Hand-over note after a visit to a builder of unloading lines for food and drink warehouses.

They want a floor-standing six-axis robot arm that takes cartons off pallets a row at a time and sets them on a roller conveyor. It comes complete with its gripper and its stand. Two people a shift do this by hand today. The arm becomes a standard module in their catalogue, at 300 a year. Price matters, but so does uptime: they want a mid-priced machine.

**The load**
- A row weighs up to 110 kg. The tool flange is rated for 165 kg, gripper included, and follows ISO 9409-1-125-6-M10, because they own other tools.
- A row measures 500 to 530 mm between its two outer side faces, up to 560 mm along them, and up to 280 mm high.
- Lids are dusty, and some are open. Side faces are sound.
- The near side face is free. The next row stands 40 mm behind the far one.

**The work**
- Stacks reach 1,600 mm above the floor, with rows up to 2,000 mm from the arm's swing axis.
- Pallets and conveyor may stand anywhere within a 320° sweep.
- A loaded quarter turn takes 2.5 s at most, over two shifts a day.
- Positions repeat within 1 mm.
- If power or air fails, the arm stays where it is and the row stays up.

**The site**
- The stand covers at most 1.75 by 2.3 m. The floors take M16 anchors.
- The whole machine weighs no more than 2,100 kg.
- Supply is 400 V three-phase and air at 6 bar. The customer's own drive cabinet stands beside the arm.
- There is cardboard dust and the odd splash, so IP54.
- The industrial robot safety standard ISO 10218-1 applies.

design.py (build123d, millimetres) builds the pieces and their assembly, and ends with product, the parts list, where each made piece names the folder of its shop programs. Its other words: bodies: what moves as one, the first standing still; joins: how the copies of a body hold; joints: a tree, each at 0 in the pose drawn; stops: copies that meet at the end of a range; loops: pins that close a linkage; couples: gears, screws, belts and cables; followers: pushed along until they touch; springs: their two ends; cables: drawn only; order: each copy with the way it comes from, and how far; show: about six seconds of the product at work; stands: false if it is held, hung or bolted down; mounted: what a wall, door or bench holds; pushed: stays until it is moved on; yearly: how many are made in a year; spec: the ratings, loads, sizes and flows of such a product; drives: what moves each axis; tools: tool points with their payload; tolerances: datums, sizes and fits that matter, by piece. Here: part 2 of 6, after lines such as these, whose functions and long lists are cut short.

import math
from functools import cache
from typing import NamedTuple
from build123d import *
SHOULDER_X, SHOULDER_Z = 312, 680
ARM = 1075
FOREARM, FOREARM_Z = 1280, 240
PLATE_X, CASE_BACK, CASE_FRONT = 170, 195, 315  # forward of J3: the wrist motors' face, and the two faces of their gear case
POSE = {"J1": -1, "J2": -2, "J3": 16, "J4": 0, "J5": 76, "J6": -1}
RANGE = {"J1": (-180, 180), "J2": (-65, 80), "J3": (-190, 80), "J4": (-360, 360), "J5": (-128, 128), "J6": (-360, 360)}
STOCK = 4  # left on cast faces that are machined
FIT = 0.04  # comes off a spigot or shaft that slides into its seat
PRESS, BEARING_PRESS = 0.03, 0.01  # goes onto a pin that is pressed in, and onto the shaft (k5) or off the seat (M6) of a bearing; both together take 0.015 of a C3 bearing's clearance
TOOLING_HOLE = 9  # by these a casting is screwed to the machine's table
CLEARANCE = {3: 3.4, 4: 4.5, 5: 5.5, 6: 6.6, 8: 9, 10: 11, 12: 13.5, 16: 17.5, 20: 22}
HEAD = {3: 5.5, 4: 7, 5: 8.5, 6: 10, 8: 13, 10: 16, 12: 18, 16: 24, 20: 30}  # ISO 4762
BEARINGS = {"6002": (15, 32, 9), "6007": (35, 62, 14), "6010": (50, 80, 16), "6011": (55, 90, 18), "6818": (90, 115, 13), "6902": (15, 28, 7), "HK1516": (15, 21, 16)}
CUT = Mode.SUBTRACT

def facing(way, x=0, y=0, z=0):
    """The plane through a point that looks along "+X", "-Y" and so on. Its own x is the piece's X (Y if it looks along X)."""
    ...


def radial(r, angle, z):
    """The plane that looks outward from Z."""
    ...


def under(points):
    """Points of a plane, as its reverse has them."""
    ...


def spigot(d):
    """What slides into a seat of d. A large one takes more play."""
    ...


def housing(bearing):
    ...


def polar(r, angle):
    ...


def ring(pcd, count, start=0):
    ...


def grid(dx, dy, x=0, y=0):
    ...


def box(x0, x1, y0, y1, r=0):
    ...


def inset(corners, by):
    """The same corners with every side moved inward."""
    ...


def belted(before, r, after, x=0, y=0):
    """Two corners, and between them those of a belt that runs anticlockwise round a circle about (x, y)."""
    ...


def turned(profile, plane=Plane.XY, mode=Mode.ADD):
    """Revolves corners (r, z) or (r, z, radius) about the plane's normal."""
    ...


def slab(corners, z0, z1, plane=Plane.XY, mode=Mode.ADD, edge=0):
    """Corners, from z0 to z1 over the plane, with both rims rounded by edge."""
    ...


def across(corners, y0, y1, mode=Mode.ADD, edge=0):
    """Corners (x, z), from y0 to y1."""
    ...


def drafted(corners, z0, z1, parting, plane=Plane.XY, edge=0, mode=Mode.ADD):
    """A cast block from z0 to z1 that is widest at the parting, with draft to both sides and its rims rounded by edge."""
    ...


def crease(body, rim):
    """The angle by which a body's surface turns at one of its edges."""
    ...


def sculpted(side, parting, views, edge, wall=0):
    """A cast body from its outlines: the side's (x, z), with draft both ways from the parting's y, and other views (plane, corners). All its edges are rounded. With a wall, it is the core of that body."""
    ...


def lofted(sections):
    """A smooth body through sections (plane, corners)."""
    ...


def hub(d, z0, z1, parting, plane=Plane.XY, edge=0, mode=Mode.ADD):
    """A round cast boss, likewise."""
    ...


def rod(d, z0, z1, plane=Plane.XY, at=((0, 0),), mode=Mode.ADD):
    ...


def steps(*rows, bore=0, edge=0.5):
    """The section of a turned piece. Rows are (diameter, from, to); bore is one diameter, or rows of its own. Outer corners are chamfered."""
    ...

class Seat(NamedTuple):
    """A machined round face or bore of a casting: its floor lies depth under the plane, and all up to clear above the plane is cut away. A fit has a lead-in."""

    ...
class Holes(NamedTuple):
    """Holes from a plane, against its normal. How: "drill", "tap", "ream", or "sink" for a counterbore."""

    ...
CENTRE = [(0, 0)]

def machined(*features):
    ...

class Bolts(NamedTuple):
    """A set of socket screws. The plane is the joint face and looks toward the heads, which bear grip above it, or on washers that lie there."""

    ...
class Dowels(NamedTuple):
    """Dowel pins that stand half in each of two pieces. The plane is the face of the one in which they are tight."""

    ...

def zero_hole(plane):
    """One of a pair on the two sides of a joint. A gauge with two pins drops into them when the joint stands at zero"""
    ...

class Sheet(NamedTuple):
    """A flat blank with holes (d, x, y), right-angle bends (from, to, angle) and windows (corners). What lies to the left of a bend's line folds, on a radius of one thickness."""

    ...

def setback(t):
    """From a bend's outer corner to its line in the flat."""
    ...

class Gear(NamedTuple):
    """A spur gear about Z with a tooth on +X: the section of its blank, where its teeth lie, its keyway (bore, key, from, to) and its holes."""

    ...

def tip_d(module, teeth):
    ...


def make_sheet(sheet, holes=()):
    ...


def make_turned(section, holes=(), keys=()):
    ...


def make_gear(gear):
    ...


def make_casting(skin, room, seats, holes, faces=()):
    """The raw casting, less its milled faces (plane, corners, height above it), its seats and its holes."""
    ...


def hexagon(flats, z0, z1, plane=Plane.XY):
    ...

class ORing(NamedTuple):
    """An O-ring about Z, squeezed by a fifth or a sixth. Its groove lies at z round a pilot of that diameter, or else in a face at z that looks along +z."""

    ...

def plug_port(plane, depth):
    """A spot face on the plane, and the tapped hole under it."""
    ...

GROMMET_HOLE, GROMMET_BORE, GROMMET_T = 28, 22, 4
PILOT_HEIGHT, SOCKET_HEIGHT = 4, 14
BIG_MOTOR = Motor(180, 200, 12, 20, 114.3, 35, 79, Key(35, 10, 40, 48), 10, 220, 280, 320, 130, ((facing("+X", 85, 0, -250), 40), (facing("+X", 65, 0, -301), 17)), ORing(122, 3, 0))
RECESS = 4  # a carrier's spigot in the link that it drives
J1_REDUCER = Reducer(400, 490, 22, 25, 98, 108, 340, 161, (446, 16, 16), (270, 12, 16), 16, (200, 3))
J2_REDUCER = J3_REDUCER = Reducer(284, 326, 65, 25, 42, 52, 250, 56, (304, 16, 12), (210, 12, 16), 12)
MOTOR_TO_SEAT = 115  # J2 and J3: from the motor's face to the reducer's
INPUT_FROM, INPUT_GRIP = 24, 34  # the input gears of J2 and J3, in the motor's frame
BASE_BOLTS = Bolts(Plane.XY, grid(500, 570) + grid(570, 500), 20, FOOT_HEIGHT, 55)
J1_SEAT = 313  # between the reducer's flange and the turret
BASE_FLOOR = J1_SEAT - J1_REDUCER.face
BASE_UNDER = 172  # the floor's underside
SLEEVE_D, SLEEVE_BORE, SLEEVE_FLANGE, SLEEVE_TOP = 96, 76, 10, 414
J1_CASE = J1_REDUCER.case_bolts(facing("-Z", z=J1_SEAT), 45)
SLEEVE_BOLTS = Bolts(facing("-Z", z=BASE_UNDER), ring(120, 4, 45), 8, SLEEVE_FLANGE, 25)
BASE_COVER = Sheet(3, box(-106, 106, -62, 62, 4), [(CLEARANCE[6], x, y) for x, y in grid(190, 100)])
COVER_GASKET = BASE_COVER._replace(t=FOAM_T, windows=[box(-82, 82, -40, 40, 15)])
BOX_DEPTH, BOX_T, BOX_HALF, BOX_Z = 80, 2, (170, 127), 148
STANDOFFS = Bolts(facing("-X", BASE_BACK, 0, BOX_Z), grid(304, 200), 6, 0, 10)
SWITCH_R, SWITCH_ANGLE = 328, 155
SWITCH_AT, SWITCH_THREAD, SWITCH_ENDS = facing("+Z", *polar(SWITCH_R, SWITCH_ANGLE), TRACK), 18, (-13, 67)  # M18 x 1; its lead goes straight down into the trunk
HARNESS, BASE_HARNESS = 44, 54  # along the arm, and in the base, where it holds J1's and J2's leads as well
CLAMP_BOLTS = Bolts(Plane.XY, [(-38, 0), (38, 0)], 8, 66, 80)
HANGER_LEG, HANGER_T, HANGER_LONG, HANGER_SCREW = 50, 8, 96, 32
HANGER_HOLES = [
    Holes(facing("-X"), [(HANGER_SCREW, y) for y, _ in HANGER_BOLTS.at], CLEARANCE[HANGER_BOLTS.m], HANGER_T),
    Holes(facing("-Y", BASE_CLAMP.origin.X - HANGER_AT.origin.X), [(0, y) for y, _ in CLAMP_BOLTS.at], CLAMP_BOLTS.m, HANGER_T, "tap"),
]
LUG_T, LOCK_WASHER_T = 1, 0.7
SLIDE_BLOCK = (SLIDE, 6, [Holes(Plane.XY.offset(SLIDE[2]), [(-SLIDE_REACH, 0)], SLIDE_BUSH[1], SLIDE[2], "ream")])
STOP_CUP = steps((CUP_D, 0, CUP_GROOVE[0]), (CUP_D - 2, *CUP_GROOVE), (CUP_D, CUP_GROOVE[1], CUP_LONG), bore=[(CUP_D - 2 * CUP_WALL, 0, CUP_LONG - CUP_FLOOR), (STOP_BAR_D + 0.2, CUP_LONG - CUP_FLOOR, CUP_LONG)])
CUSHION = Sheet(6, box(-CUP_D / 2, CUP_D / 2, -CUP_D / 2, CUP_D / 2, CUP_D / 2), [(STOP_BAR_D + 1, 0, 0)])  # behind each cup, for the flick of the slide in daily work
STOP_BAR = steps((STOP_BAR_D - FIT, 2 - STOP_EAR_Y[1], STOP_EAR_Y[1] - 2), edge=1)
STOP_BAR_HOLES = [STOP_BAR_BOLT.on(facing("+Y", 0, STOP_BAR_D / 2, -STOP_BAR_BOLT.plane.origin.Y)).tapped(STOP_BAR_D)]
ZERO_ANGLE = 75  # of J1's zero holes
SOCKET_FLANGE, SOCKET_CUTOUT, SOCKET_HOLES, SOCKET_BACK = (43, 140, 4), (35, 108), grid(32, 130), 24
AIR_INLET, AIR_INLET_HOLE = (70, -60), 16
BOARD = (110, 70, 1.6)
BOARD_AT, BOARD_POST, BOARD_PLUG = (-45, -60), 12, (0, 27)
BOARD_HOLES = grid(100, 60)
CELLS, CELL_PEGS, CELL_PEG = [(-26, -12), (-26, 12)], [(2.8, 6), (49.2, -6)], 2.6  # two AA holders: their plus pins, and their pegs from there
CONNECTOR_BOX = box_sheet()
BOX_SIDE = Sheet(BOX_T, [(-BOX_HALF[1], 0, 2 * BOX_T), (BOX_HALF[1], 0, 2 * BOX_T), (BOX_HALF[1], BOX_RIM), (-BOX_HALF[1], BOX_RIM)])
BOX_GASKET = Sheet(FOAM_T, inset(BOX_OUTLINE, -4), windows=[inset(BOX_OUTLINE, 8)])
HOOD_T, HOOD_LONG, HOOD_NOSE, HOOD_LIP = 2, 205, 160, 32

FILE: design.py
def hood_sheet():
    """The roof lies in the flat with its top on z = 0, x to the rear of the box; the sides and their lips fold toward +z."""
    t, back = HOOD_T, setback(HOOD_T)
    y = BOX_HALF[0] - back
    down = lambda depth: y + depth - back
    lip, screws = 2 * back - HOOD_LIP, [BOX_HALF[1] + v for v in (-100, 100)]
    half = [(HOOD_LONG, down(HOOD_NOSE)), (100, down(2 * BOX_HALF[1] - 10)), (lip, down(2 * BOX_HALF[1] - 10)), (lip, down(14)), (3 * t, down(14)), (3 * t, y)]
    holes = [(CLEARANCE[6], 2 * back - BOX_HALF[0] + STANDOFFS.at[0][0], side * down(v)) for v in screws for side in (1, -1)]
    a, b = down(14), down(2 * BOX_HALF[1] - 10)
    return Sheet(t, half[:-1] + [(u, -v) for u, v in half[-2::-1]], holes, [((back, a), (back, b), 90), ((back, -b), (back, -a), 90), ((3 * t, y), (HOOD_LONG, y), 90), ((HOOD_LONG, -y), (3 * t, -y), 90)])


HOOD = hood_sheet()


@cache
def make_standoff():
    with BuildPart() as standoff:
        hexagon(10, 0, BOX_DEPTH - BOX_T)
        rod(6, -STANDOFFS.length, 0)
        rod(6, BOX_DEPTH - BOX_T - 14, BOX_DEPTH, mode=CUT)
    return standoff.part


@cache
def make_board_post():
    with BuildPart() as post:
        hexagon(5.5, 0, BOARD_POST)
        rod(3, 0, BOARD_POST, mode=CUT)
    return post.part


@cache
def make_panel_socket():
    """Its flange lies outside, on z = 0."""
    (w, h, t), (a, b) = SOCKET_FLANGE, SOCKET_CUTOUT
    with BuildPart() as housing:
        slab(box(-w / 2, w / 2, -h / 2, h / 2, 4), -t, 0)
        slab(box(-w / 2, w / 2, -60, 60, 5), -28, -t)
        slab(box(0.5 - a / 2, a / 2 - 0.5, 1 - b / 2, b / 2 - 1, 2), -40, SOCKET_BACK)
        rod(CLEARANCE[4], -t, 0, at=SOCKET_HOLES, mode=CUT)
    return housing.part


def make_air_inlet():
    """A bulkhead union: its flange lies outside, on z = 0."""
    d = AIR_INLET_HOLE
    return make_turned(steps((d * 0.9, -6 - d * 0.6, -5), (d + 10, -5, 0), (d, 0, 14), (d * 0.8, 14, SOCKET_BACK)))


def make_battery_board():
    with BuildPart() as board:
        slab(box(-BOARD[0] / 2, BOARD[0] / 2, -BOARD[1] / 2, BOARD[1] / 2), 0, BOARD[2])
        rod(3.2, 0, BOARD[2], at=BOARD_HOLES, mode=CUT)
        rod(CELL_PEG, 0, BOARD[2], at=[(x + u, y + v) for x, y in CELLS for u, v in CELL_PEGS], mode=CUT)
    return board.part


def make_earth_lug():
    """Its wire leaves along Y."""
    with BuildPart() as lug:
        rod(12, 0, LUG_T)
        slab(box(-2.4, 2.4, 0, 13), 0, LUG_T)
        rod(5.6, 12, 19, facing("+Y", z=2.8))
        rod(6.4, 0, LUG_T, mode=CUT)
    return lug.part


def make_lock_washer():
    """Its teeth are left off"""
    return make_turned(steps((11, 0, LOCK_WASHER_T), bore=6.4, edge=0))


def make_travel_switch():
    low, high = SWITCH_ENDS
    return make_turned(steps((SWITCH_THREAD, low, high - 6), (SWITCH_THREAD - 1.5, high - 6, high)))


def make_clamp_hanger():
    """Its corner lies on Z: the leg along X carries the clamp, the leg along Y meets the rib."""
    with BuildPart() as hanger:
        slab([(0, 0), (HANGER_LEG, 0), (HANGER_LEG, HANGER_T), (HANGER_T, HANGER_T), (HANGER_T, HANGER_LEG), (0, HANGER_LEG)], -HANGER_LONG / 2, HANGER_LONG / 2)
        machined(*HANGER_HOLES)
    return hanger.part


def make_stop_bar():
    return make_turned(STOP_BAR, STOP_BAR_HOLES)


def make_stop_slide():
    return make_block(*SLIDE_BLOCK)


def make_stop_cup():
    return make_turned(STOP_CUP)


def make_stop_cushion():
    return make_sheet(CUSHION)


WHEEL_SEAT, WHEEL_FROM, WHEEL_TO = 338, 345, 372  # the centre wheel of J1
WHEEL_PILOT, WHEEL_SPIGOT = 120, 6  # it centres the wheel in the reducer's centre gear, and is ground in one chucking with the bore
J1_MODULE, J1_TEETH = 3, (20, 96)
J1_MOTOR_ANGLE, J1_MOTOR_Z = 90, 457
J1_MOTOR_XY = polar(J1_MODULE * sum(J1_TEETH) / 2, J1_MOTOR_ANGLE)
SLEEVE_RING = ORing(SLEEVE_D - 5, 3, BASE_UNDER + 16, SLEEVE_D)
J1_SEAL, J1_SEAL_Z = (85, 110, 12), 380
# The sleeve goes in last: it slides through the inner rings of the wheel's bearings, whose load stands still, and the seal's track is smaller than they are.
SLEEVE = steps((140, BASE_UNDER - SLEEVE_FLANGE, BASE_UNDER), (spigot(SLEEVE_D), BASE_UNDER, SLEEVE_RING.z - 2), (SLEEVE_RING.bore, SLEEVE_RING.z - 2, SLEEVE_RING.z + 2), (spigot(SLEEVE_D), SLEEVE_RING.z + 2, WHEEL_FROM), (BEARINGS["6818"][0] - FIT / 2, WHEEL_FROM, WHEEL_TO + 2), (J1_SEAL[0], WHEEL_TO + 2, SLEEVE_TOP), bore=SLEEVE_BORE, edge=0.9)
BOOT_FROM, BOOT_TO = SLEEVE_TOP - 11, SLEEVE_TOP + 22
WHEEL_BOLTS = Bolts(Plane.XY.offset(WHEEL_SEAT), ring(140, 6), 8, 24, 35)
CENTRE_WHEEL = Gear(J1_MODULE, J1_TEETH[1], steps((WHEEL_PILOT - FIT / 2, WHEEL_SEAT - WHEEL_SPIGOT, WHEEL_SEAT), (170, WHEEL_SEAT, WHEEL_FROM), (tip_d(J1_MODULE, J1_TEETH[1]), WHEEL_FROM, WHEEL_TO), bore=[(109, WHEEL_SEAT - WHEEL_SPIGOT, WHEEL_FROM), (housing("6818"), WHEEL_FROM, WHEEL_TO)]), (WHEEL_FROM, WHEEL_TO), holes=(WHEEL_BOLTS.clear(), WHEEL_BOLTS.sunk(10)))
CHIP_ROOM = 9  # under a blind keyway


def pinion(motor, module, teeth, hub_d, start, face, screw):
    """It is drawn against the end of the motor's shaft by the screw, whose head is sunk. Heights are from the motor's face."""
    head = motor.reach + screw.grip
    bore = [(motor.shaft + FIT / 2, start, motor.reach), (CLEARANCE[motor.tap], motor.reach, min(head, face[1]))] + [(HEAD[motor.tap] + 2, head, face[1])] * (head < face[1])
    return Gear(module, teeth, steps((hub_d, start, face[0]), (tip_d(module, teeth), *face), bore=bore), face, (motor.shaft, motor.key.width, start, motor.reach - CHIP_ROOM))


INPUT_SCREW, J1_PINION_SCREW = BIG_MOTOR.end_screw(INPUT_GRIP, 50), BIG_MOTOR.end_screw(24, 40)
J1_PINION = pinion(BIG_MOTOR, J1_MODULE, J1_TEETH[0], 51, INPUT_FROM, (J1_MOTOR_Z - WHEEL_TO - 1, BIG_MOTOR.reach + INPUT_GRIP), J1_PINION_SCREW)
SLEEVE_HOLES = [SLEEVE_BOLTS.clear()]


def make_centre_gear():
    with BuildPart() as gear:
        foot, floor = BASE_FLOOR + 60, WHEEL_SEAT - WHEEL_SPIGOT - 1
        turned(steps((J1_REDUCER.centre - 1, foot, WHEEL_SEAT), bore=[(SLEEVE_D + 4, foot, floor), (WHEEL_PILOT, floor, WHEEL_SEAT)]))
        J1_REDUCER.input_bearing(J1_CASE.plane)
        machined(WHEEL_BOLTS.tapped())
    return gear.part


def make_base_cover():
    return make_sheet(BASE_COVER)


def make_connector_box():
    return make_sheet(CONNECTOR_BOX)


def make_box_side():
    return make_sheet(BOX_SIDE)


def make_box_gasket():
    return make_sheet(BOX_GASKET)


def make_cover_gasket():
    return make_sheet(COVER_GASKET)


def make_sleeve_boot():
    """It is stretched by a twentieth over the sleeve's end, and the harness turns in its lip."""
    cuff, lip, wall = 0.95 * J1_SEAL[0] / 2 - 0.1, BASE_HARNESS / 2, 5
    return make_turned([(cuff, BOOT_FROM), (cuff + wall, BOOT_FROM), (cuff + wall, SLEEVE_TOP + 4), (lip + wall, BOOT_TO - 5), (lip + wall, BOOT_TO), (lip, BOOT_TO), (lip, BOOT_TO - 7), (cuff, SLEEVE_TOP + 2)])


def make_connector_hood():
    return make_sheet(HOOD)


def make_cable_sleeve():
    return make_turned(SLEEVE, SLEEVE_HOLES)


def make_centre_wheel():
    return make_gear(CENTRE_WHEEL)


# ---------------------------------------------------------------- turret and J2
TURRET_UNDER, TURRET_DECK, TURRET_R = 362, 392, 340
J2_SEAT = -15
J2_MOTOR_Y = J2_SEAT + MOTOR_TO_SEAT
J2_RIGHT, J2_LEFT = facing("-Y", SHOULDER_X, J2_SEAT, SHOULDER_Z), facing("+Y", SHOULDER_X, J2_MOTOR_Y, SHOULDER_Z)
PIVOT_X, PIVOT_Z, BALANCER_Y = -310, 632, -150
# An arch from the upright carries the balancer's left pin: its x and z, and its x and y
ARCH_SIDE = [(196, 772), (-60, 750, 900), (-374, 694, 96), (-358, 368), (-214, 368), (-268, 470, 160), (-262, 646, 90), (20, 692, 170), (196, 510)]
ARCH_PLAN = [(-400, 10), (0, 10, 600), (220, -12), (220, 92), (92, 54, 200), (-400, 54)]
ARCH_Y, ARCH_EDGE = 32, 17
# A horn that leans back from the deck's edge carries the right one: z, its rear and front x, and its thickness at the middle
HORN = [(380, -282, 92, 40), (440, -280, 15, 46), (500, -298, -85, 48), (560, -326, -185, 46), (PIVOT_Z, -347, -273, 42)]
HORN_Y, HORN_EDGE = -310, 13  # its inner face
DECK_RIGHT = -352
PIVOT_FACE, PIVOT_BOSS, PIVOT_LONG = 212, 82, 54  # from the balancer's middle to the faces of the two bosses; their diameter and length
PIVOTS = [facing("+Y", PIVOT_X, BALANCER_Y + PIVOT_FACE, PIVOT_Z), facing("-Y", PIVOT_X, BALANCER_Y - PIVOT_FACE, PIVOT_Z)]
PIVOT_D, TRUNNION_D = 50, 40
PIVOT_SCREW, PIVOT_GROOVE = (10, 16), (46, -32, -20)  # a set screw from behind stands in each pin's groove
PIVOT_SCREWS = [facing("-X", *plane.from_local_coords((-PIVOT_GROOVE[0] / 2, 0, sum(PIVOT_GROOVE[1:]) / 2))) for plane in PIVOTS]  # at their points
UPRIGHT_R = 190
PEDESTAL_FLOOR = J2_SEAT + 65  # of the pocket under the upright; the web behind it carries J1's torque to the arm
PEDESTAL_FLARE, PEDESTAL_TOE = 20, 34
STOP_R, STOP_TIP, BUFFER_HIGH = 226, 268, 10
LUG_ANGLES = (42, 80)  # of the stop lug on the lower arm, from its X
STOP_ANGLES = (LUG_ANGLES[0] - RANGE["J2"][1] - 1, LUG_ANGLES[1] - RANGE["J2"][0] + 0.5)  # the rear stop is solid before the arm reaches the balancer's can
STOP_Y = 16
J2_CASE = J2_REDUCER.case_bolts(J2_RIGHT, 45)
J1_MOTOR_BOLTS = BIG_MOTOR.bolts(facing("+Z", *J1_MOTOR_XY, J1_MOTOR_Z), 40)
J2_MOTOR_BOLTS = BIG_MOTOR.bolts(J2_LEFT, 40)
GUARD_T, GUARD_X, GUARD_Y, GUARD_HIGH, GUARD_ROOF, GUARD_FOOT = 5, (-90, 58), 312, 330, 150, 42
GUARD_BOLTS = Bolts(facing("+Z", sum(GUARD_X) / 2, GUARD_Y - 27, J1_MOTOR_Z), [(-45, 0), (45, 0)], 8, GUARD_T, 16)
ROOF_T, ROOF_HALF, ROOF_Z, ROOF_LONG, ROOF_DROP, ROOF_TAB = 3, 120, 138, 300, 95, 44
ROOF_BOLTS = Bolts(J2_LEFT, [(-45, -163), (45, -163)], 8, ROOF_T, 16)
JUNCTION = (90, 140, 50)
JUNCTION_BOLTS = Bolts(Plane.XY, [(0, -58), (0, 58)], 6, 6, 16)
TURRET_JUNCTION = facing("+Y", 146, 262, 472)
TURRET_CLAMPS = [facing("-X", -366, ARCH_Y, 412).rotated((90, 0, 0)), facing("+Z", 55, -255, TURRET_DECK).rotated((0, 0, 90))]
DOG = (24, 56, 14)  # under the deck: it stands 3 over the travel switch within 5 degrees of either end of J1's range, where the cabinet allows only a creep
DOG_AT = facing("-Z", *polar(SWITCH_R, SWITCH_ANGLE - 180), TURRET_UNDER).rotated((0, 0, SWITCH_ANGLE - 180))
J1_LUG, SKIRT_RIB = box(240, 314, -18, 18, 6), box(240, 262, -16, 16, 5)
DOG_BOLTS = Bolts(Plane.XY, [(0, -17), (0, 17)], 6, 7, 16)
TURRET_PLUGS = [(facing("+Z", -122, 98, 398), 24), (facing("+Y", SHOULDER_X - 118, J2_MOTOR_Y, SHOULDER_Z), 45), (facing("+Y", SHOULDER_X, J2_MOTOR_Y, SHOULDER_Z - 118), 45)]
TURRET_SEATS = [
    Seat(J1_CASE.plane, 520),
    Seat(J1_CASE.plane, J1_REDUCER.pilot, J1_REDUCER.back + 2, fit=True),
    Seat(facing("-Z", z=J1_SEAL_Z), 140),
    Seat(facing("-Z", z=J1_SEAL_Z), J1_SEAL[1], J1_SEAL[2], fit=True),
    *(Seat(facing("-Z", x, y, TURRET_UNDER), 44, TURRET_DECK - TURRET_UNDER + 1, 1) for x, y in BASE_BOLTS.at if x < 0 and y < 0),  # a driver reaches two of the base's screws through these
    Seat(J2_RIGHT, 350),
    Seat(J2_RIGHT, J2_REDUCER.pilot, J2_REDUCER.back + 2, fit=True),
    Seat(J2_LEFT, 2 * UPRIGHT_R + 2),
    *(Seat(plane, BIG_MOTOR.pilot, PILOT_HEIGHT + 2, fit=True) for plane in (J1_MOTOR_BOLTS.plane, J2_LEFT)),
    *(seat for plane in PIVOTS for seat in (Seat(plane, PIVOT_BOSS + 10), Seat(plane, PIVOT_D, PIVOT_LONG + 2, fit=True))),
]
MOTOR_PAD = box(-98, 98, J1_MOTOR_XY[1] - 96, GUARD_Y + 4, 16)


def round_shoulder(r, angle, along=0):
    """A point at r and angle from J2, moved along the tangent."""
    (x, z), (dx, dz) = polar(r, angle), polar(along, angle + 90)
    return SHOULDER_X + x + dx, SHOULDER_Z + z + dz


def buffer_planes():
    return [Plane((x, STOP_Y, z), x_dir=(0, 1, 0), z_dir=(u, 0, w)) for angle, way in zip(STOP_ANGLES, (1, -1)) for (x, z), (u, w) in [(round_shoulder(STOP_R, angle, -way * BUFFER_HIGH), polar(way, angle + 90))]]


TURRET_FACES = [(Plane.XY.offset(J1_MOTOR_Z), inset(MOTOR_PAD, -1), STOCK), (facing("+Y", 0, TURRET_R - 3, TURRET_DECK - 15), box(-50, 50, -16, 16), 3 + STOCK)]  # the flat on the rim is where the gate was
TURRET_HOLES = [
    *(bolts.tapped() for bolts in (J1_CASE, J2_CASE, J2_MOTOR_BOLTS, ROOF_BOLTS, GUARD_BOLTS, DOG_BOLTS.on(DOG_AT))),
    *(Holes(plane.offset(reach), CENTRE, PIVOT_SCREW[0], reach, "tap") for plane, reach in zip(PIVOT_SCREWS, (40, 18))),
    *(CLAMP_BOLTS.on(plane).tapped() for plane in TURRET_CLAMPS),
    J1_REDUCER.case_dowel(J1_CASE).tight(),
    J2_REDUCER.case_dowel(J2_CASE).tight(),
    zero_hole(radial(247, ZERO_ANGLE, 335)),
    zero_hole(facing("+X", SHOULDER_X + UPRIGHT_R, 20, SHOULDER_Z)),
    J1_MOTOR_BOLTS.tapped(26),
    JUNCTION_BOLTS.on(TURRET_JUNCTION).tapped(16),
    *(Holes(plane, CENTRE, 10, 18, "tap", True) for plane in buffer_planes()),
    *(holes for port in TURRET_PLUGS for holes in plug_port(*port)),
]


def pedestal(right, left):
    """It carries the upright. Both its cheeks flare into the deck."""
    cheek = lambda y, way: [(y + way * PEDESTAL_TOE, J1_SEAT), (y + way * PEDESTAL_TOE, TURRET_DECK), (y, TURRET_DECK, PEDESTAL_FLARE), (y, SHOULDER_Z)]
    with BuildPart() as body:
        slab(cheek(left, 1) + cheek(right, -1)[::-1], 0, SHOULDER_X + UPRIGHT_R, Plane.YZ)
        across([(160, TURRET_UNDER + 2, 12), (335, TURRET_UNDER + 2, 20), (452, 478, 90), (486, 640, 12), (156, 640, 12)], -TURRET_R, TURRET_R, Mode.INTERSECT)
        fillet([rim for rim in body.edges() if crease(body.part, rim) > 30], 8)
    return body.part


@cache
def turret_skin():
    front, rear = STOP_ANGLES
    left = J2_MOTOR_Y - STOCK
    with BuildPart() as skin:
        turned([(0, J1_SEAT - STOCK), (246, J1_SEAT - STOCK), (248, TURRET_UNDER - 8), (256, TURRET_UNDER), (TURRET_R, TURRET_UNDER), (TURRET_R - 1, TURRET_DECK, 5), (180, TURRET_DECK), (168, 400), (0, 400)])
        drafted(J1_LUG, J1_SEAT + 1, TURRET_UNDER, TURRET_UNDER)
        for angle in range(30, 360, 30):
            drafted(SKIRT_RIB, J1_SEAT + 6, TURRET_UNDER, TURRET_UNDER, Plane.XY.rotated((0, 0, angle)))
        drafted([(-364, 205, 40), (-364, -190, 150), (-298, DECK_RIGHT, 24), (100, DECK_RIGHT, 14), (100, 205, 30)], TURRET_UNDER, TURRET_DECK, TURRET_UNDER, edge=4)
        turned([(0, J2_SEAT - STOCK), (170, J2_SEAT - STOCK), (172, J2_SEAT + 3), (UPRIGHT_R, J2_SEAT + 3, 8), (UPRIGHT_R, J2_MOTOR_Y + STOCK, 10), (0, J2_MOTOR_Y + STOCK)], facing("+Y", SHOULDER_X, 0, SHOULDER_Z))
        add(pedestal(J2_SEAT + 5, left - 6))
        across([(188, 416, 20), (330, 414, 50), (432, 510, 6), (312, 484, 150), (186, 524, 20)], PEDESTAL_FLOOR, left, CUT)
        across([round_shoulder(170, front, -BUFFER_HIGH), round_shoulder(STOP_TIP, front, -BUFFER_HIGH) + (4,), round_shoulder(STOP_TIP, front, -55) + (10,), (400, 440), (405, 470), round_shoulder(170, front, -52)], J2_SEAT + 4, 48)
        across([round_shoulder(170, rear, BUFFER_HIGH), round_shoulder(STOP_TIP, rear, BUFFER_HIGH) + (8,), round_shoulder(STOP_TIP, rear, 120), round_shoulder(170, rear, 55)], J2_SEAT + 4, 48)
        rod(56, 0, 2 * BUFFER_HIGH, buffer_planes()[0], mode=CUT)
        sculpted(ARCH_SIDE, ARCH_Y, [(Plane.XY, ARCH_PLAN)], ARCH_EDGE)
        lofted([(Plane.XY.offset(z), [(rear_x, HORN_Y, HORN_EDGE), (rear_x, HORN_Y - 32, HORN_EDGE), ((rear_x + front_x) / 2, HORN_Y - thick, front_x - rear_x), (front_x, HORN_Y - 32, HORN_EDGE), (front_x, HORN_Y, HORN_EDGE)]) for z, rear_x, front_x, thick in HORN])
        slab(box(-49, 49, -15, 15, 5), -20, 0, TURRET_CLAMPS[0])
        drafted(box(-304, -274, 40, 190, 9), TURRET_DECK - 4, 515, TURRET_DECK - 4, edge=4)  # a buttress across the deck's rear
        drafted(box(-345, -290, 164, 188, 9), TURRET_DECK - 4, 420, TURRET_DECK - 4, edge=6)
        for plane in PIVOTS:
            turned([(0, -PIVOT_LONG), (PIVOT_BOSS / 2, -PIVOT_LONG), (PIVOT_BOSS / 2, STOCK - 1, 8), (0, STOCK - 1)], plane)
        turned([(0, TURRET_DECK - 4), (84, TURRET_DECK - 4), (76, 404), (76, 428), (84, 436), (0, 436)], facing("+Z", *J1_MOTOR_XY))
        slab(MOTOR_PAD, J1_MOTOR_Z - 26, J1_MOTOR_Z + STOCK)
        across([(122, TURRET_DECK - 4), (170, TURRET_DECK - 4), (158, 543, 12), (134, 543, 12)], TURRET_JUNCTION.origin.Y - 16, TURRET_JUNCTION.origin.Y)
    return skin.part


@cache
def turret_room():
    with BuildPart() as room:
        turned([(0, 300), (196, 300), (196, 372, 8), (150, 378), (68, 378), (64, J1_SEAL_Z - STOCK), (49, J1_SEAL_Z - STOCK), (49, 410), (0, 410)])
        turned(steps((84, 328, J1_MOTOR_Z - 20), (104, J1_MOTOR_Z - 20, J1_MOTOR_Z + 10), edge=0), facing("+Z", *J1_MOTOR_XY))
        turned([(0, 10), (138, 10), (138, -78, 8), (50, -78), (50, -130), (0, -130)], J2_RIGHT)
        for plane in PIVOTS:
            rod(PIVOT_D - 2 * STOCK, -PIVOT_LONG - 6, 10, plane)
    return room.part


def make_turret():
    return make_casting(turret_skin(), turret_room(), TURRET_SEATS, TURRET_HOLES, TURRET_FACES)


def make_block(size, corner, holes):
    with BuildPart() as block:
        slab(box(-size[0] / 2, size[0] / 2, -size[1] / 2, size[1] / 2, corner), 0, size[2])
        machined(*holes)
    return block.part


DOG_BLOCK = (DOG, 4, [DOG_BOLTS.clear(), DOG_BOLTS.sunk(DOG[2] - DOG_BOLTS.grip)])


def guard_sheet():
    """The wall lies in the flat, outer face on z = 0, with y up from the motor's pad."""
    back, half = setback(GUARD_T), (GUARD_X[1] - GUARD_X[0]) / 2
    low, high, out = back, GUARD_HIGH - back, GUARD_Y - GUARD_BOLTS.plane.origin.Y
    holes = [(d, x, y) for x, _ in GUARD_BOLTS.at for d, y in ((CLEARANCE[8], low + back - out), (16, high - back + out))]  # the upper ones let the driver through
    holes.append((16, 18 - half, high - 20))
    return Sheet(GUARD_T, box(-half, half, low + back - GUARD_FOOT, high - back + GUARD_ROOF, 5), holes, [((half, low), (-half, low), 90), ((-half, high), (half, high), 90)])


def roof_sheet():
    """The roof lies in the flat, underside on z = 0, with y out from the turret's face; the sides fold down and prop it against that face, and the tab folds up."""
    t, back = ROOF_T, setback(ROOF_T)
    x, tab, notch = ROOF_HALF - back, 75, 5 * t
    edge, top = x + ROOF_DROP - back, 2 * back - ROOF_TAB
    half = [(tab, top, 8), (tab, notch), (x + notch, notch), (x + notch, 0.3), (edge, 0.3), (edge, ROOF_LONG, 8)]
    holes = [(CLEARANCE[8], u, 2 * back + v + ROOF_Z) for u, v in ROOF_BOLTS.at]
    return Sheet(t, half + [(-c[0], *c[1:]) for c in half[::-1]], holes, [((tab, back), (-tab, back), 90), ((x, ROOF_LONG), (x, notch), -90), ((-x, notch), (-x, ROOF_LONG), -90)])


GUARD, ROOF = guard_sheet(), roof_sheet()


@cache
def make_buffer():
    return make_turned([(0, -14), (5, -14), (5, 0), (25, 0), (23, BUFFER_HIGH, 4), (0, BUFFER_HIGH)])


@cache
def make_harness_clamp(bore):
    """Its two halves as one"""
    with BuildPart() as clamp:
        slab(box(-48, 48, -16, 16, 5), 0, CLAMP_BOLTS.grip)
        rod(bore, -20, 20, facing("+Y", z=CLAMP_BOLTS.grip / 2), mode=CUT)
        machined(CLAMP_BOLTS.clear())
    return clamp.part


@cache
def make_junction_box():
    w, h, d = JUNCTION
    with BuildPart() as junction:
        slab(box(-w / 2, w / 2, -h / 2, h / 2, 6), 0, d)
        slab(box(3 - w / 2, w / 2 - 3, 3 - h / 2, h / 2 - 3, 4), d, d + 2)
        machined(JUNCTION_BOLTS.clear(), JUNCTION_BOLTS.sunk(d))
    return junction.part


def make_travel_dog():
    return make_block(*DOG_BLOCK)


def make_j1_motor_guard():
    return make_sheet(GUARD)


def make_j2_motor_roof():
    return make_sheet(ROOF)


# ---------------------------------------------------------------- spring balancer: its axis is Z, toward the rod's eye, and its pins lie on Y
CRANK = 215  # from J2 to the rod's pin, which lies on the line to the can's pins when the arm is upright
CRANK_ANGLE = math.degrees(math.atan2(SHOULDER_Z - PIVOT_Z, SHOULDER_X - PIVOT_X))
CRANK_AT = polar(-CRANK, CRANK_ANGLE)
EYE_AT = Vector(SHOULDER_X - PIVOT_X, SHOULDER_Z - PIVOT_Z) + Vector(*polar(-CRANK, CRANK_ANGLE - POSE["J2"]))
CAN_D, CAN_BORE, CAN_BACK, CAN_FRONT, CAN_BOSS = 284, 256, -240, 264, 154
CAN_COVER_D, CAN_COVER_T, CAN_RIM, CAN_SPIGOT = 298, 24, (129, 13), 262  # the cover is dished: CAN_RIM is where its rim begins, and how thick that is

SPRING_LENGTH, SPRING_FREE = 448, 700  # three nested springs, wound in alternate hands, each drawn as a tube
SPRINGS = {"outer": (22, 246, 6.75), "middle": (18, 194, 8.75), "inner": (14, 150, 11.5)}  # wire, outside, active coils: 67 N/mm together, 17 kN upright and 31 kN at 80 degrees, where the preset wire is at 800 MPa
SPRING_WIRE = "61SiCr7 EN 10089, 1600 MPa"
ROD_D, ROD_THREAD = 40, 30
ROD_PIN, ROD_EYE, EYE_THREAD, EYE_PITCH, EYE_DEEP = 35, 70, 28, 1.5, 29  # hydraulic rod end GIHR 35: its bore, from there to the shank's end, and its thread
PLATE_T, PLATE_BOSS, NUT_HIGH = 18, 22, 30
PLATE_Z = CAN_FRONT - SPRING_LENGTH
NUT_SEAT = PLATE_Z - 6  # sunk in the plate, so that the plate would land on the can's floor before the rod's tail reached the lid
ROD_END = round(EYE_AT.length) - ROD_EYE
CAN_BOLTS = Bolts(Plane.XY.offset(CAN_FRONT), ring(278, 8, 22.5), 8, CAN_RIM[1], 25)
LID_BOLTS = Bolts(facing("-Z", z=CAN_BACK), ring(150, 4, 45), 6, 3, 12)
BUSH_BOLTS = Bolts(Plane.XY.offset(CAN_FRONT + CAN_COVER_T), ring(74, 4, 45), 6, 8, 20)
BUSH_D, TRUNNION_BUSH = 56, (TRUNNION_D, 44, 20)
# Four jack screws stay in the can's floor, 2 behind the plate. They bear the springs' 17 kN while the rod isn't pinned: run in, they bring the eye to its pin, and are then backed off. The lid goes on last.
JACKING, JACK_SCREW = ring(104, 4), (10, 35)
JACK_AT = facing("-Z", z=PLATE_Z - PLATE_T - 2 - JACK_SCREW[1])
CAN_SIDES = [facing("+Y", y=CAN_BOSS), facing("-Y", y=-CAN_BOSS)]
CAN_SEATS = [Seat(CAN_BOLTS.plane, 320), Seat(CAN_BOLTS.plane, CAN_SPIGOT, 8, fit=True), *(seat for plane in CAN_SIDES for seat in (Seat(plane, 90), Seat(plane, TRUNNION_BUSH[1], 28, fit=True)))]
CAN_EYE = facing("-X", -CAN_D / 2 - 12, 0, 40)  # a boss on top, tapped for a lifting eye
CAN_HOLES, CAN_TOOLING = [CAN_BOLTS.tapped(), LID_BOLTS.tapped(20), Holes(CAN_EYE, CENTRE, 12, 18, "tap", True)], [Holes(LID_BOLTS.plane, JACKING, JACK_SCREW[0], 20, "tap")]
SPRING_SEAT = SPRINGS["outer"][1] + 4
CAN_COVER_SKIN = [(r, CAN_FRONT + z, *more) for r, z, *more in ((0, -3), (118, -3), (121, -9), (134, -9), (136, -3), (CAN_COVER_D / 2, -3), (CAN_COVER_D / 2 - 1, CAN_RIM[1] + 3, 4), (CAN_RIM[0] - 4, CAN_RIM[1] + 3, 20), (48, CAN_COVER_T + 3, 20), (0, CAN_COVER_T + 3))]
CAN_COVER_SEATS = [Seat(BUSH_BOLTS.plane, 160), Seat(facing("-Z", z=CAN_FRONT - 6), CAN_COVER_D), Seat(facing("-Z", z=CAN_FRONT - 6), SPRING_SEAT, 6, fit=True), Seat(BUSH_BOLTS.plane, BUSH_D, CAN_COVER_T + 1, fit=True)]
ROD_BUSH = steps((BUSH_D - FIT, CAN_FRONT - 50, CAN_FRONT + CAN_COVER_T), (90, CAN_FRONT + CAN_COVER_T, CAN_FRONT + CAN_COVER_T + BUSH_BOLTS.grip), bore=ROD_D)
PLATE_D, PLATE_BOSS_D = 248, 118
SPRING_PLATE_SKIN = [(0, PLATE_Z - PLATE_T), (PLATE_D / 2 - 0.5, PLATE_Z - PLATE_T, 3), (PLATE_D / 2, PLATE_Z - PLATE_T / 2), (PLATE_D / 2 - 0.5, PLATE_Z + 3, 3), (PLATE_BOSS_D / 2 + 4, PLATE_Z + 3, 4), (PLATE_BOSS_D / 2 + 3, PLATE_Z + PLATE_BOSS + 3), (0, PLATE_Z + PLATE_BOSS + 3)]
SPRING_PLATE_SEATS = [Seat(facing("+Z", z=PLATE_Z + PLATE_BOSS), PLATE_D), Seat(facing("+Z", z=PLATE_Z + PLATE_BOSS), ROD_THREAD, PLATE_T + PLATE_BOSS, fit=True), Seat(facing("-Z", z=PLATE_Z - PLATE_T), 70, NUT_SEAT - PLATE_Z + PLATE_T, fit=True)]
ROD_THREADS = [(NUT_SEAT - NUT_HIGH - 5, NUT_SEAT + 2), (ROD_END + 5, ROD_END + EYE_DEEP - 1)]
ROD = steps((ROD_THREAD, *ROD_THREADS[0]), (27, ROD_THREADS[0][1], NUT_SEAT + 8), (ROD_THREAD + PRESS, NUT_SEAT + 8, PLATE_Z + PLATE_BOSS), (ROD_D - 0.08, PLATE_Z + PLATE_BOSS, ROD_END), (25.7, ROD_END, ROD_THREADS[1][0]), (EYE_THREAD, *ROD_THREADS[1]), edge=1)
PIVOT_PIN = steps((TRUNNION_D - 0.06, CAN_BOSS - PIVOT_FACE - 19, CAN_BOSS - PIVOT_FACE + 0.3), (PIVOT_D - FIT, CAN_BOSS - PIVOT_FACE + 0.3, PIVOT_GROOVE[1]), PIVOT_GROOVE, (PIVOT_D - FIT, PIVOT_GROOVE[2], 0))
CAN_COVER_HOLES, ROD_BUSH_HOLES, PIVOT_PIN_HOLES = [CAN_BOLTS.clear(), BUSH_BOLTS.tapped(CAN_COVER_T)], [BUSH_BOLTS.clear()], [Holes(Plane.XY, CENTRE, 16, 24, "tap", True)]  # the last is for a puller
LID = Sheet(LID_BOLTS.grip, box(-85, 85, -85, 85, 85), [(CLEARANCE[6], x, y) for x, y in LID_BOLTS.at])


@cache
def can_skin():
    r = CAN_D / 2
    with BuildPart() as skin:
        band = [(r, CAN_FRONT - 114), (r + 2, CAN_FRONT - 110), (r + 2, CAN_FRONT - 88), (r, CAN_FRONT - 84)]
        turned([(0, CAN_BACK - 3), (92, CAN_BACK), (r, CAN_BACK + 10, 34), *band, (r, CAN_FRONT - 44, 20), (r + 10, CAN_FRONT - 34, 8), (r + 10, CAN_FRONT + STOCK - 1), (0, CAN_FRONT + STOCK + 2)])
        for plane in CAN_SIDES:
            turned([(0, -26), (62, -26), (42, STOCK - 1, 3), (0, STOCK - 1)], plane)
        turned([(0, -16), (17, -16), (15, -0.5, 3), (0, 0)], CAN_EYE)
    return skin.part


@cache
def can_room():
    with BuildPart() as room:
        turned([(0, CAN_BACK - 10), (90, CAN_BACK - 10), (90, CAN_BACK), (36, CAN_BACK), (36, CAN_BACK + 14), (CAN_BORE / 2, CAN_BACK + 18, 22), (CAN_BORE / 2, CAN_FRONT + 20), (0, CAN_FRONT + 20)])
        rod(TRUNNION_BUSH[1] - 2 * STOCK, -CAN_BOSS - 10, CAN_BOSS + 10, Plane.XZ)
    return room.part


def make_balancer_can():
    return make_casting(can_skin(), can_room(), CAN_SEATS, CAN_HOLES + CAN_TOOLING)


def make_wrapped_bush(bore, d, length):
    return make_turned(steps((d + PRESS, 0, length), bore=bore, edge=0.3))


def make_spring(name):
    wire, outside, *_ = SPRINGS[name]
    return make_turned(steps((outside, 0, SPRING_LENGTH), bore=outside - 2 * wire, edge=0))


def make_rod_eye():
    """Its pin lies on Y, and its shank ends on the rod's shoulder."""
    shank = EYE_AT.length - ROD_END
    with BuildPart() as eye:
        rod(78, -15, 15, Plane.XZ)
        turned([(0, -shank), (22, -shank), (22, -44), (13, -30), (0, -30)])
        rod(ROD_PIN, -20, 20, Plane.XZ, mode=CUT)
        rod(EYE_THREAD, -shank, EYE_DEEP - shank, mode=CUT)
    return eye.part


def make_can_cover():
    r = spigot(CAN_SPIGOT) / 2
    with BuildPart() as cover:
        turned(CAN_COVER_SKIN)
        turned(box(CAN_RIM[0], CAN_COVER_D, CAN_RIM[1], CAN_COVER_T), CAN_BOLTS.plane, CUT)
        turned([(r - 4, -9), (r, -5), (r, 0), (CAN_COVER_D, 0), (CAN_COVER_D, -9)], CAN_BOLTS.plane, CUT)
        machined(*CAN_COVER_SEATS, *CAN_COVER_HOLES)
    return cover.part


def make_can_lid():
    return make_sheet(LID)


def make_rod_bush():
    return make_turned(ROD_BUSH, ROD_BUSH_HOLES)


def make_pivot_pin():
    return make_turned(PIVOT_PIN, PIVOT_PIN_HOLES)


def make_spring_plate():
    r = PLATE_BOSS_D / 2
    with BuildPart() as plate:
        turned(SPRING_PLATE_SKIN)
        turned([(r - 4, PLATE_BOSS + 3), (r, PLATE_BOSS - 1), (r, 0), (PLATE_D, 0), (PLATE_D, PLATE_BOSS + 3)], Plane.XY.offset(PLATE_Z), CUT)
        machined(*SPRING_PLATE_SEATS)
    return plate.part


def make_balancer_rod():
    return make_turned(ROD)


# ---------------------------------------------------------------- lower arm
ARM_PARTING, ARM_WALL, ARM_EDGE = -196, 13, 14
HUB_D, HEAD_D = 400, 336
ARM_RIGHT, ARM_LEFT, FOOT_RIGHT, FOOT_LEFT = -292, -168, -244, -44
ARM_SIDE = [*belted((-90, 245, 200), HUB_D / 2, (188, 200, 900)), *belted((114, 880, 260), HEAD_D / 2, (-146, 900, 400), 0, ARM)]  # x and z
ARM_FRONT = [(FOOT_RIGHT, -HUB_D), (FOOT_LEFT, -HUB_D), (FOOT_LEFT, 90, 200), (-12, 262, 100), (-122, 520, 800), (ARM_LEFT, 730, 400), (ARM_LEFT, ARM + HEAD_D), (ARM_RIGHT, ARM + HEAD_D), (ARM_RIGHT, 680, 900), (FOOT_RIGHT, 150, 900)]  # y and z: the foot flares over J2's reducer
FOOT_RECESS = 340  # round that reducer
J2_FACE = J2_SEAT - J2_REDUCER.face
J3_SEAT = -110
J3_MOTOR_Y = J3_SEAT + MOTOR_TO_SEAT
J3_FACE = J3_SEAT - J3_REDUCER.face
HUB_FLOOR = 32
CUPS = [(0, 170, J2_FACE), (ARM, 136, J3_FACE)]  # round the carriers' screws: height, radius, and the carrier's face
SPOKES = [(75, 60), (96, 90)]  # in each cup: their height, and the angle of the first
J2_CARRIER = J2_REDUCER.carrier_bolts(facing("-Y", y=J2_FACE), HUB_FLOOR, 60)
J3_CARRIER = J3_REDUCER.carrier_bolts(facing("-Y", 0, J3_FACE, ARM), HUB_FLOOR, 60)
WINDOW, CORE_HOLES, CORE_HOLE = box(-8, 66, 420, 650, 36), [(10, 320), (10, 725)], 70
CLEVIS, CLEVIS_GAP = (-202, -100), 48
ROD_PIN_BOLTS = Bolts(facing("-Y", CRANK_AT[0], CLEVIS[0], CRANK_AT[1]), [(0, -29), (0, 29)], 8, 10, 25)
ROD_PIN_SECTION = steps((ROD_PIN - FIT, CLEVIS[0] - CLEVIS[1], 0), (76, 0, ROD_PIN_BOLTS.grip), edge=1)
BRACKET_T, BRACKET_HALF, BRACKET_LONG, BRACKET_HIGH = 3, 62, 210, 45
ARM_CLAMPS = [facing("-Y", 22, -268, 225), facing("-Y", 0, -300, 850)]
ARM_CLAMP_BOLTS = CLAMP_BOLTS._replace(grip=CLAMP_BOLTS.grip + BRACKET_T)
PAD_Y, PAD_Z, PAD_X, PAD = -164, 822, (106, -125), (18, 68, 16)  # PAD_X: the faces of the two rubbers
STOP_RUBBER = Sheet(6, box(-30, 30, -7, 7, 2))
ARM_PADS = [Plane((x - way * (STOP_RUBBER.t + PAD[0] / 2), PAD_Y, PAD_Z), x_dir=(way, 0, 0), z_dir=(0, 1, 0)) for x, way in zip(PAD_X, (1, -1))]
PAD_LAND = box(-PAD[0] / 2 - 1, PAD[0] / 2 + 1, -PAD[1] / 2 - 1, PAD[1] / 2 + 1, 4)
PAD_BOLTS, PAD_DOWEL = Bolts(Plane.XY, [(0, -22), (0, 22)], 8, 7, 20), Dowels(Plane.XY, CENTRE, 12)
EAR_D, EAR_R, EAR_Y, LUG_R = 72, 250, (-50, STOP_Y + 18), (198, 242)  # J2's stop lug: a round ear, and a band from it that runs over the turret's upright
EAR_AT = polar(EAR_R, LUG_ANGLES[0] + math.degrees(math.asin(EAR_D / 2 / EAR_R)))
GATE_PAD, GATE_AT = 36, facing("-Z", 0, ARM_PARTING, -HUB_D / 2 - 1)  # a flat where the gate was
ARM_FACES = [*((plane, inset(PAD_LAND, -6), STOCK) for plane in ARM_PADS), (GATE_AT, grid(GATE_PAD + 4, GATE_PAD + 4), STOCK)]
ARM_SEATS = [
    *(seat for z, y, unit in ((0, J2_FACE, J2_REDUCER), (ARM, J3_FACE, J3_REDUCER)) for plane in [facing("+Y", 0, y + RECESS, z)] for seat in (Seat(plane, unit.carrier + 40), Seat(plane, unit.carrier, RECESS, fit=True))),
    *(Seat(plane.shift_origin(plane.from_local_coords(at)), 44) for plane in ARM_CLAMPS for at in CLAMP_BOLTS.at),
    Seat(ROD_PIN_BOLTS.plane, 80, clear=CLEVIS[0] - FOOT_RIGHT + 2),
]
ARM_HOLES = [
    *(holes for bolts in (J2_CARRIER, J3_CARRIER) for holes in (bolts.clear(), bolts.sunk(STOCK + 2))),
    J2_REDUCER.carrier_dowel(J2_CARRIER).tight(),
    J3_REDUCER.carrier_dowel(J3_CARRIER).tight(),
    ROD_PIN_BOLTS.tapped(28),
    *(ARM_CLAMP_BOLTS.on(plane).tapped() for plane in ARM_CLAMPS),
    *(holes for plane in ARM_PADS for holes in (PAD_BOLTS.on(plane).tapped(30), PAD_DOWEL.on(plane).tight(30))),
    Holes(ROD_PIN_BOLTS.plane, CENTRE, ROD_PIN, CLEVIS[1] - CLEVIS[0], "ream"),
    Holes(facing("+Y", y=EAR_Y[1]), under([EAR_AT]), 16, 30, "tap", True),  # for a block that shortens J2's range
    zero_hole(facing("+X", HUB_D / 2 - 3.5, -95)),
    zero_hole(facing("-X", -HEAD_D / 2, ARM_PARTING + 8, ARM)),
]
ARM_TOOLING = [Holes(facing("+Y", y=J2_FACE - 5), ring(J2_REDUCER.carrier + 50, 6, 30), TOOLING_HOLE, HUB_FLOOR + STOCK), Holes(facing("+Y", 68, ARM_LEFT, PAD_Z), CENTRE, TOOLING_HOLE, 20), Holes(facing("-Y", 68, ARM_RIGHT, PAD_Z), CENTRE, TOOLING_HOLE, 20)]
ROD_PIN_HOLES = [ROD_PIN_BOLTS.on(Plane.XY).clear()]
STOP_PAD = (PAD, 4, [PAD_BOLTS.clear(), PAD_BOLTS.sunk(PAD[2] - PAD_BOLTS.grip), Holes(Plane.XY.offset(PAD[2]), CENTRE, PAD_DOWEL.d + 2 * PRESS, PAD[2], "ream")])


def stop_lug():
    (first, last), (inner, outer) = LUG_ANGLES, LUG_R
    ear = belted(polar(inner, first) + (10,), EAR_D / 2, polar(outer, last - 13) + (30,), *EAR_AT)
    return [*ear, polar(outer, last) + (16,), polar(inner, last) + (10,), polar(inner + 11, (first + last) / 2) + (160,)]


@cache
def arm_skin():
    with BuildPart() as skin:
        sculpted(ARM_SIDE, ARM_PARTING, [(Plane.YZ, ARM_FRONT)], ARM_EDGE)
        turned([(0, J2_FACE - 5), (FOOT_RECESS / 2, J2_FACE - 5, 6), (FOOT_RECESS / 2 + 3, 0), (0, 0)], facing("+Y"), CUT)
        for z, face, unit in ((0, J2_FACE, J2_REDUCER), (ARM, J3_FACE, J3_REDUCER)):
            top, boss = face + RECESS + STOCK, unit.carrier / 2 + 14
            turned([(14, face - 7), (boss + 3, face - 7), (boss, top), (18, top)], facing("+Y", z=z))
        drafted(stop_lug(), -EAR_Y[1], -EAR_Y[0], -EAR_Y[0], Plane.XZ, edge=6)
        x, z = CRANK_AT
        drafted([(-160, z - 85), (x - 42, z - 40, 38), (x - 42, z + 40, 38), (-150, z + 105)], -CLEVIS[1], -CLEVIS[0] + STOCK, -ARM_PARTING, Plane.XZ)
        for plane in ARM_CLAMPS:
            for at in CLAMP_BOLTS.at:
                hub(36, -26, STOCK, -26, plane.shift_origin(plane.from_local_coords(at)))
        for plane in ARM_PADS:
            drafted(PAD_LAND, -10, STOCK, -10, plane)
        drafted(box(-GATE_PAD / 2, GATE_PAD / 2, GATE_AT.origin.Z - 2, 10 - HUB_D / 2, 3), -GATE_PAD / 2, GATE_PAD / 2, 0, facing("-Y", y=ARM_PARTING))
    return skin.part


@cache
def arm_room():
    x, z = CRANK_AT
    with BuildPart() as slot:  # for the balancer's rod and its eye
        across(box(-280, -120, z - 120, z + 130), BALANCER_Y - CLEVIS_GAP / 2, BALANCER_Y + CLEVIS_GAP / 2)
        rod(2 * CRANK - 64, 0, 300, Plane.XZ, mode=CUT)
        rod(88, -CLEVIS_GAP / 2, CLEVIS_GAP / 2, facing("-Y", x, BALANCER_Y, z))
    with BuildPart() as room:
        sculpted(ARM_SIDE, ARM_PARTING, [(Plane.YZ, ARM_FRONT)], ARM_EDGE, ARM_WALL)
        slab(box(-300, 300, -400, 0), 110, ARM - 90, mode=Mode.INTERSECT)
        for at, r, face in CUPS:
            floor = HUB_FLOOR + STOCK - face
            rod(2 * (r + ARM_WALL + 4), 0, 400, facing("-Y", z=at), mode=CUT)
            turned([(0, floor), (r - 8, floor, 10), (r + 6, 310), (0, 310)], facing("-Y", z=at))
        hub(116, 0, 220, 0, facing("-Y", x, CLEVIS[1], z), mode=CUT)  # the cup's wall swells behind the eye
        across(WINDOW, -310, -240)
        rod(CORE_HOLE, 230, 310, Plane.XZ, CORE_HOLES)
        add(arm_ribs(), mode=CUT)
        add(slot.part)
    return room.part


def arm_ribs():
    """A ring and three spokes on the floor of each hub's cup, between the screws."""
    with BuildPart() as ribs:
        for (z, r, face), (high, first) in zip(CUPS, SPOKES):
            floor = facing("-Y", 0, face - HUB_FLOOR, z)
            for angle in range(first, 360, 120):
                drafted(box(36, r + 10, -9, 9), 0, high, 0, Plane(floor.location * Rot(0, 0, angle)))
            hub(96, 0, high, 0, floor)
            hub(64, STOCK, high + 1, high + 1, floor, mode=CUT)
    return ribs.part


def make_lower_arm():
    return make_casting(arm_skin(), arm_room(), ARM_SEATS, ARM_HOLES + ARM_TOOLING, ARM_FACES)


def bracket_sheet():
    x, half = BRACKET_HALF - setback(BRACKET_T), BRACKET_LONG / 2
    edge = x + BRACKET_HIGH - setback(BRACKET_T)
    return Sheet(BRACKET_T, box(-edge, edge, -half, half, 10), [(CLEARANCE[8], *at) for at in CLAMP_BOLTS.at], [((x, half), (x, -half), 90), ((-x, -half), (-x, half), 90)])


BRACKET = bracket_sheet()


def make_harness_bracket():
    return make_sheet(BRACKET)


def make_stop_rubber():
    return make_sheet(STOP_RUBBER)


def make_stop_pad():
    return make_block(*STOP_PAD)


def make_rod_pin():
    return make_turned(ROD_PIN_SECTION, ROD_PIN_HOLES)


# ---------------------------------------------------------------- elbow housing and J3
ELBOW_PARTING, ELBOW_EDGE, ELBOW_WALL = -90, 10, 16
ELBOW_FRONT, ELBOW_LEFT, ELBOW_HUB_R, ELBOW_HUB_LEFT = 308, 134, 167, -28
J3_RIGHT, J3_LEFT = facing("-Y", y=J3_SEAT), facing("+Y", y=J3_MOTOR_Y)
J3_CASE = J3_REDUCER.case_bolts(J3_RIGHT, 45)
J3_MOTOR_BOLTS = BIG_MOTOR.bolts(J3_LEFT, 40)
WRIST_MODULE = 2.5
WRIST_STAGES = {"J4": ((36, 52), 57, (266, 286)), "J5": ((29, 41), 149, (238, 258)), "J6": ((27, 33), -37, (208, 228))}  # teeth, the motor's bearing from +Y, where the teeth lie along X
WRIST_MOTOR_AT = {axis: polar(WRIST_MODULE * sum(teeth) / 2, angle) for axis, (teeth, angle, _) in WRIST_STAGES.items()}  # y and z from the forearm's axis
CASE_ROOM = [(112, -90, 25), (112, 146, 25), (-119, 146, 25), (-119, 5, 25), (-58, -57, 40), (18, -90, 40)]
CASE_FACES = [box(-26, 170, -116, 210, 34), [(60, -108, 34), (60, 210, 34), (-141, 210, 34), (-141, -56, 34)]]  # the second keeps the cutter clear of J3's hub and of the rear stop lug
PLATE_OUTLINE = [(133, -112, 10), (133, 172, 14), (-140, 168, 14), (-140, -48, 28), (-22, -83, 5), (-22, -112, 24)]
PLATE_SCREWS = [(123, 23), (123, 125), (90, 158), (-20, 158), (-100, 158), (-130, 122), (-128, -26), (-6, -95), (123, -78)]
PLATE_BOLTS = Bolts(facing("-X", CASE_BACK, 0, FOREARM_Z), [(y, -z) for y, z in PLATE_SCREWS], 8, 16, 30)
ROOT = facing("+X", CASE_FRONT, 0, FOREARM_Z)
ROOT_SPIGOT, ROOT_FLANGE, CASE_WALL = 110, 20, 26
ROOT_CIRCLE = 228  # wider than the forearm's bell, so that a straight driver passes it
ROOT_BOLTS, ROOT_DOWEL = Bolts(Plane.XY, ring(ROOT_CIRCLE, 8, 22.5), 12, ROOT_FLANGE, 35), Dowels(Plane.XY, [(ROOT_CIRCLE / 2, 0)], 12)
PANEL_AT = facing("+X", 298, 12, 32)
PANEL_BOLTS = Bolts(Plane.XY, grid(200, 130), 6, GROMMET_T, 12)
VALVE_BOLTS = Bolts(Plane.XY.offset(GROMMET_T), [(30, -40), (30, 40)], 4, 45, 50)
PANEL_WAY = (-35, 0)
PANEL = Sheet(GROMMET_T, box(-110, 110, -80, 80, 6), [(CLEARANCE[6], *at) for at in PANEL_BOLTS.at] + [(GROMMET_HOLE, *PANEL_WAY)])
ELBOW_JUNCTION = facing("+Y", 226, ELBOW_LEFT, 48)
ELBOW_CLAMP = facing("-Y", 272, -138, 290)  # in the sector that the lower arm never sweeps; its screws are short, so that their holes stay out of the grease
PLATE_DOWELS, PLATE_DOWEL = [(35, 159), (-104, -47)], (8, 30)
WEB_RIGHT = -106
ELBOW_WAY = Holes(facing("+Y", 235, 140, 48), CENTRE, 24, 28)  # behind the junction box
ELBOW_TOOLING_AT = [(192, -14), (250, -14), (192, 82), (216, 82)]  # x and z: the junction box covers them on the left, and plugs on the right
CASE_TOP = 416
ELBOW_PLUGS = [(facing("+Z", 255, 60, CASE_TOP - 8), 30), *((facing("+Y", 0, J3_MOTOR_Y, z), 45) for z in (-103, 103)), (facing("+Y", 255, 132, FOREARM_Z - 92), 32)]  # the gear case's filler, J3's two, and the gear case's drain
ELBOW_FACES = [(PLATE_BOLTS.plane, [(y, -z, r) for y, z, r in face], STOCK) for face in CASE_FACES]
ELBOW_SEATS = [
    Seat(J3_RIGHT, 340),
    Seat(J3_RIGHT, J3_REDUCER.pilot, J3_REDUCER.back + 2, fit=True),
    Seat(J3_LEFT, 262),
    Seat(J3_LEFT, BIG_MOTOR.pilot, PILOT_HEIGHT + 2, fit=True),
    Seat(ROOT, ROOT_CIRCLE + 28, clear=14),
    Seat(ROOT, ROOT_SPIGOT, CASE_WALL + 1, fit=True),
]
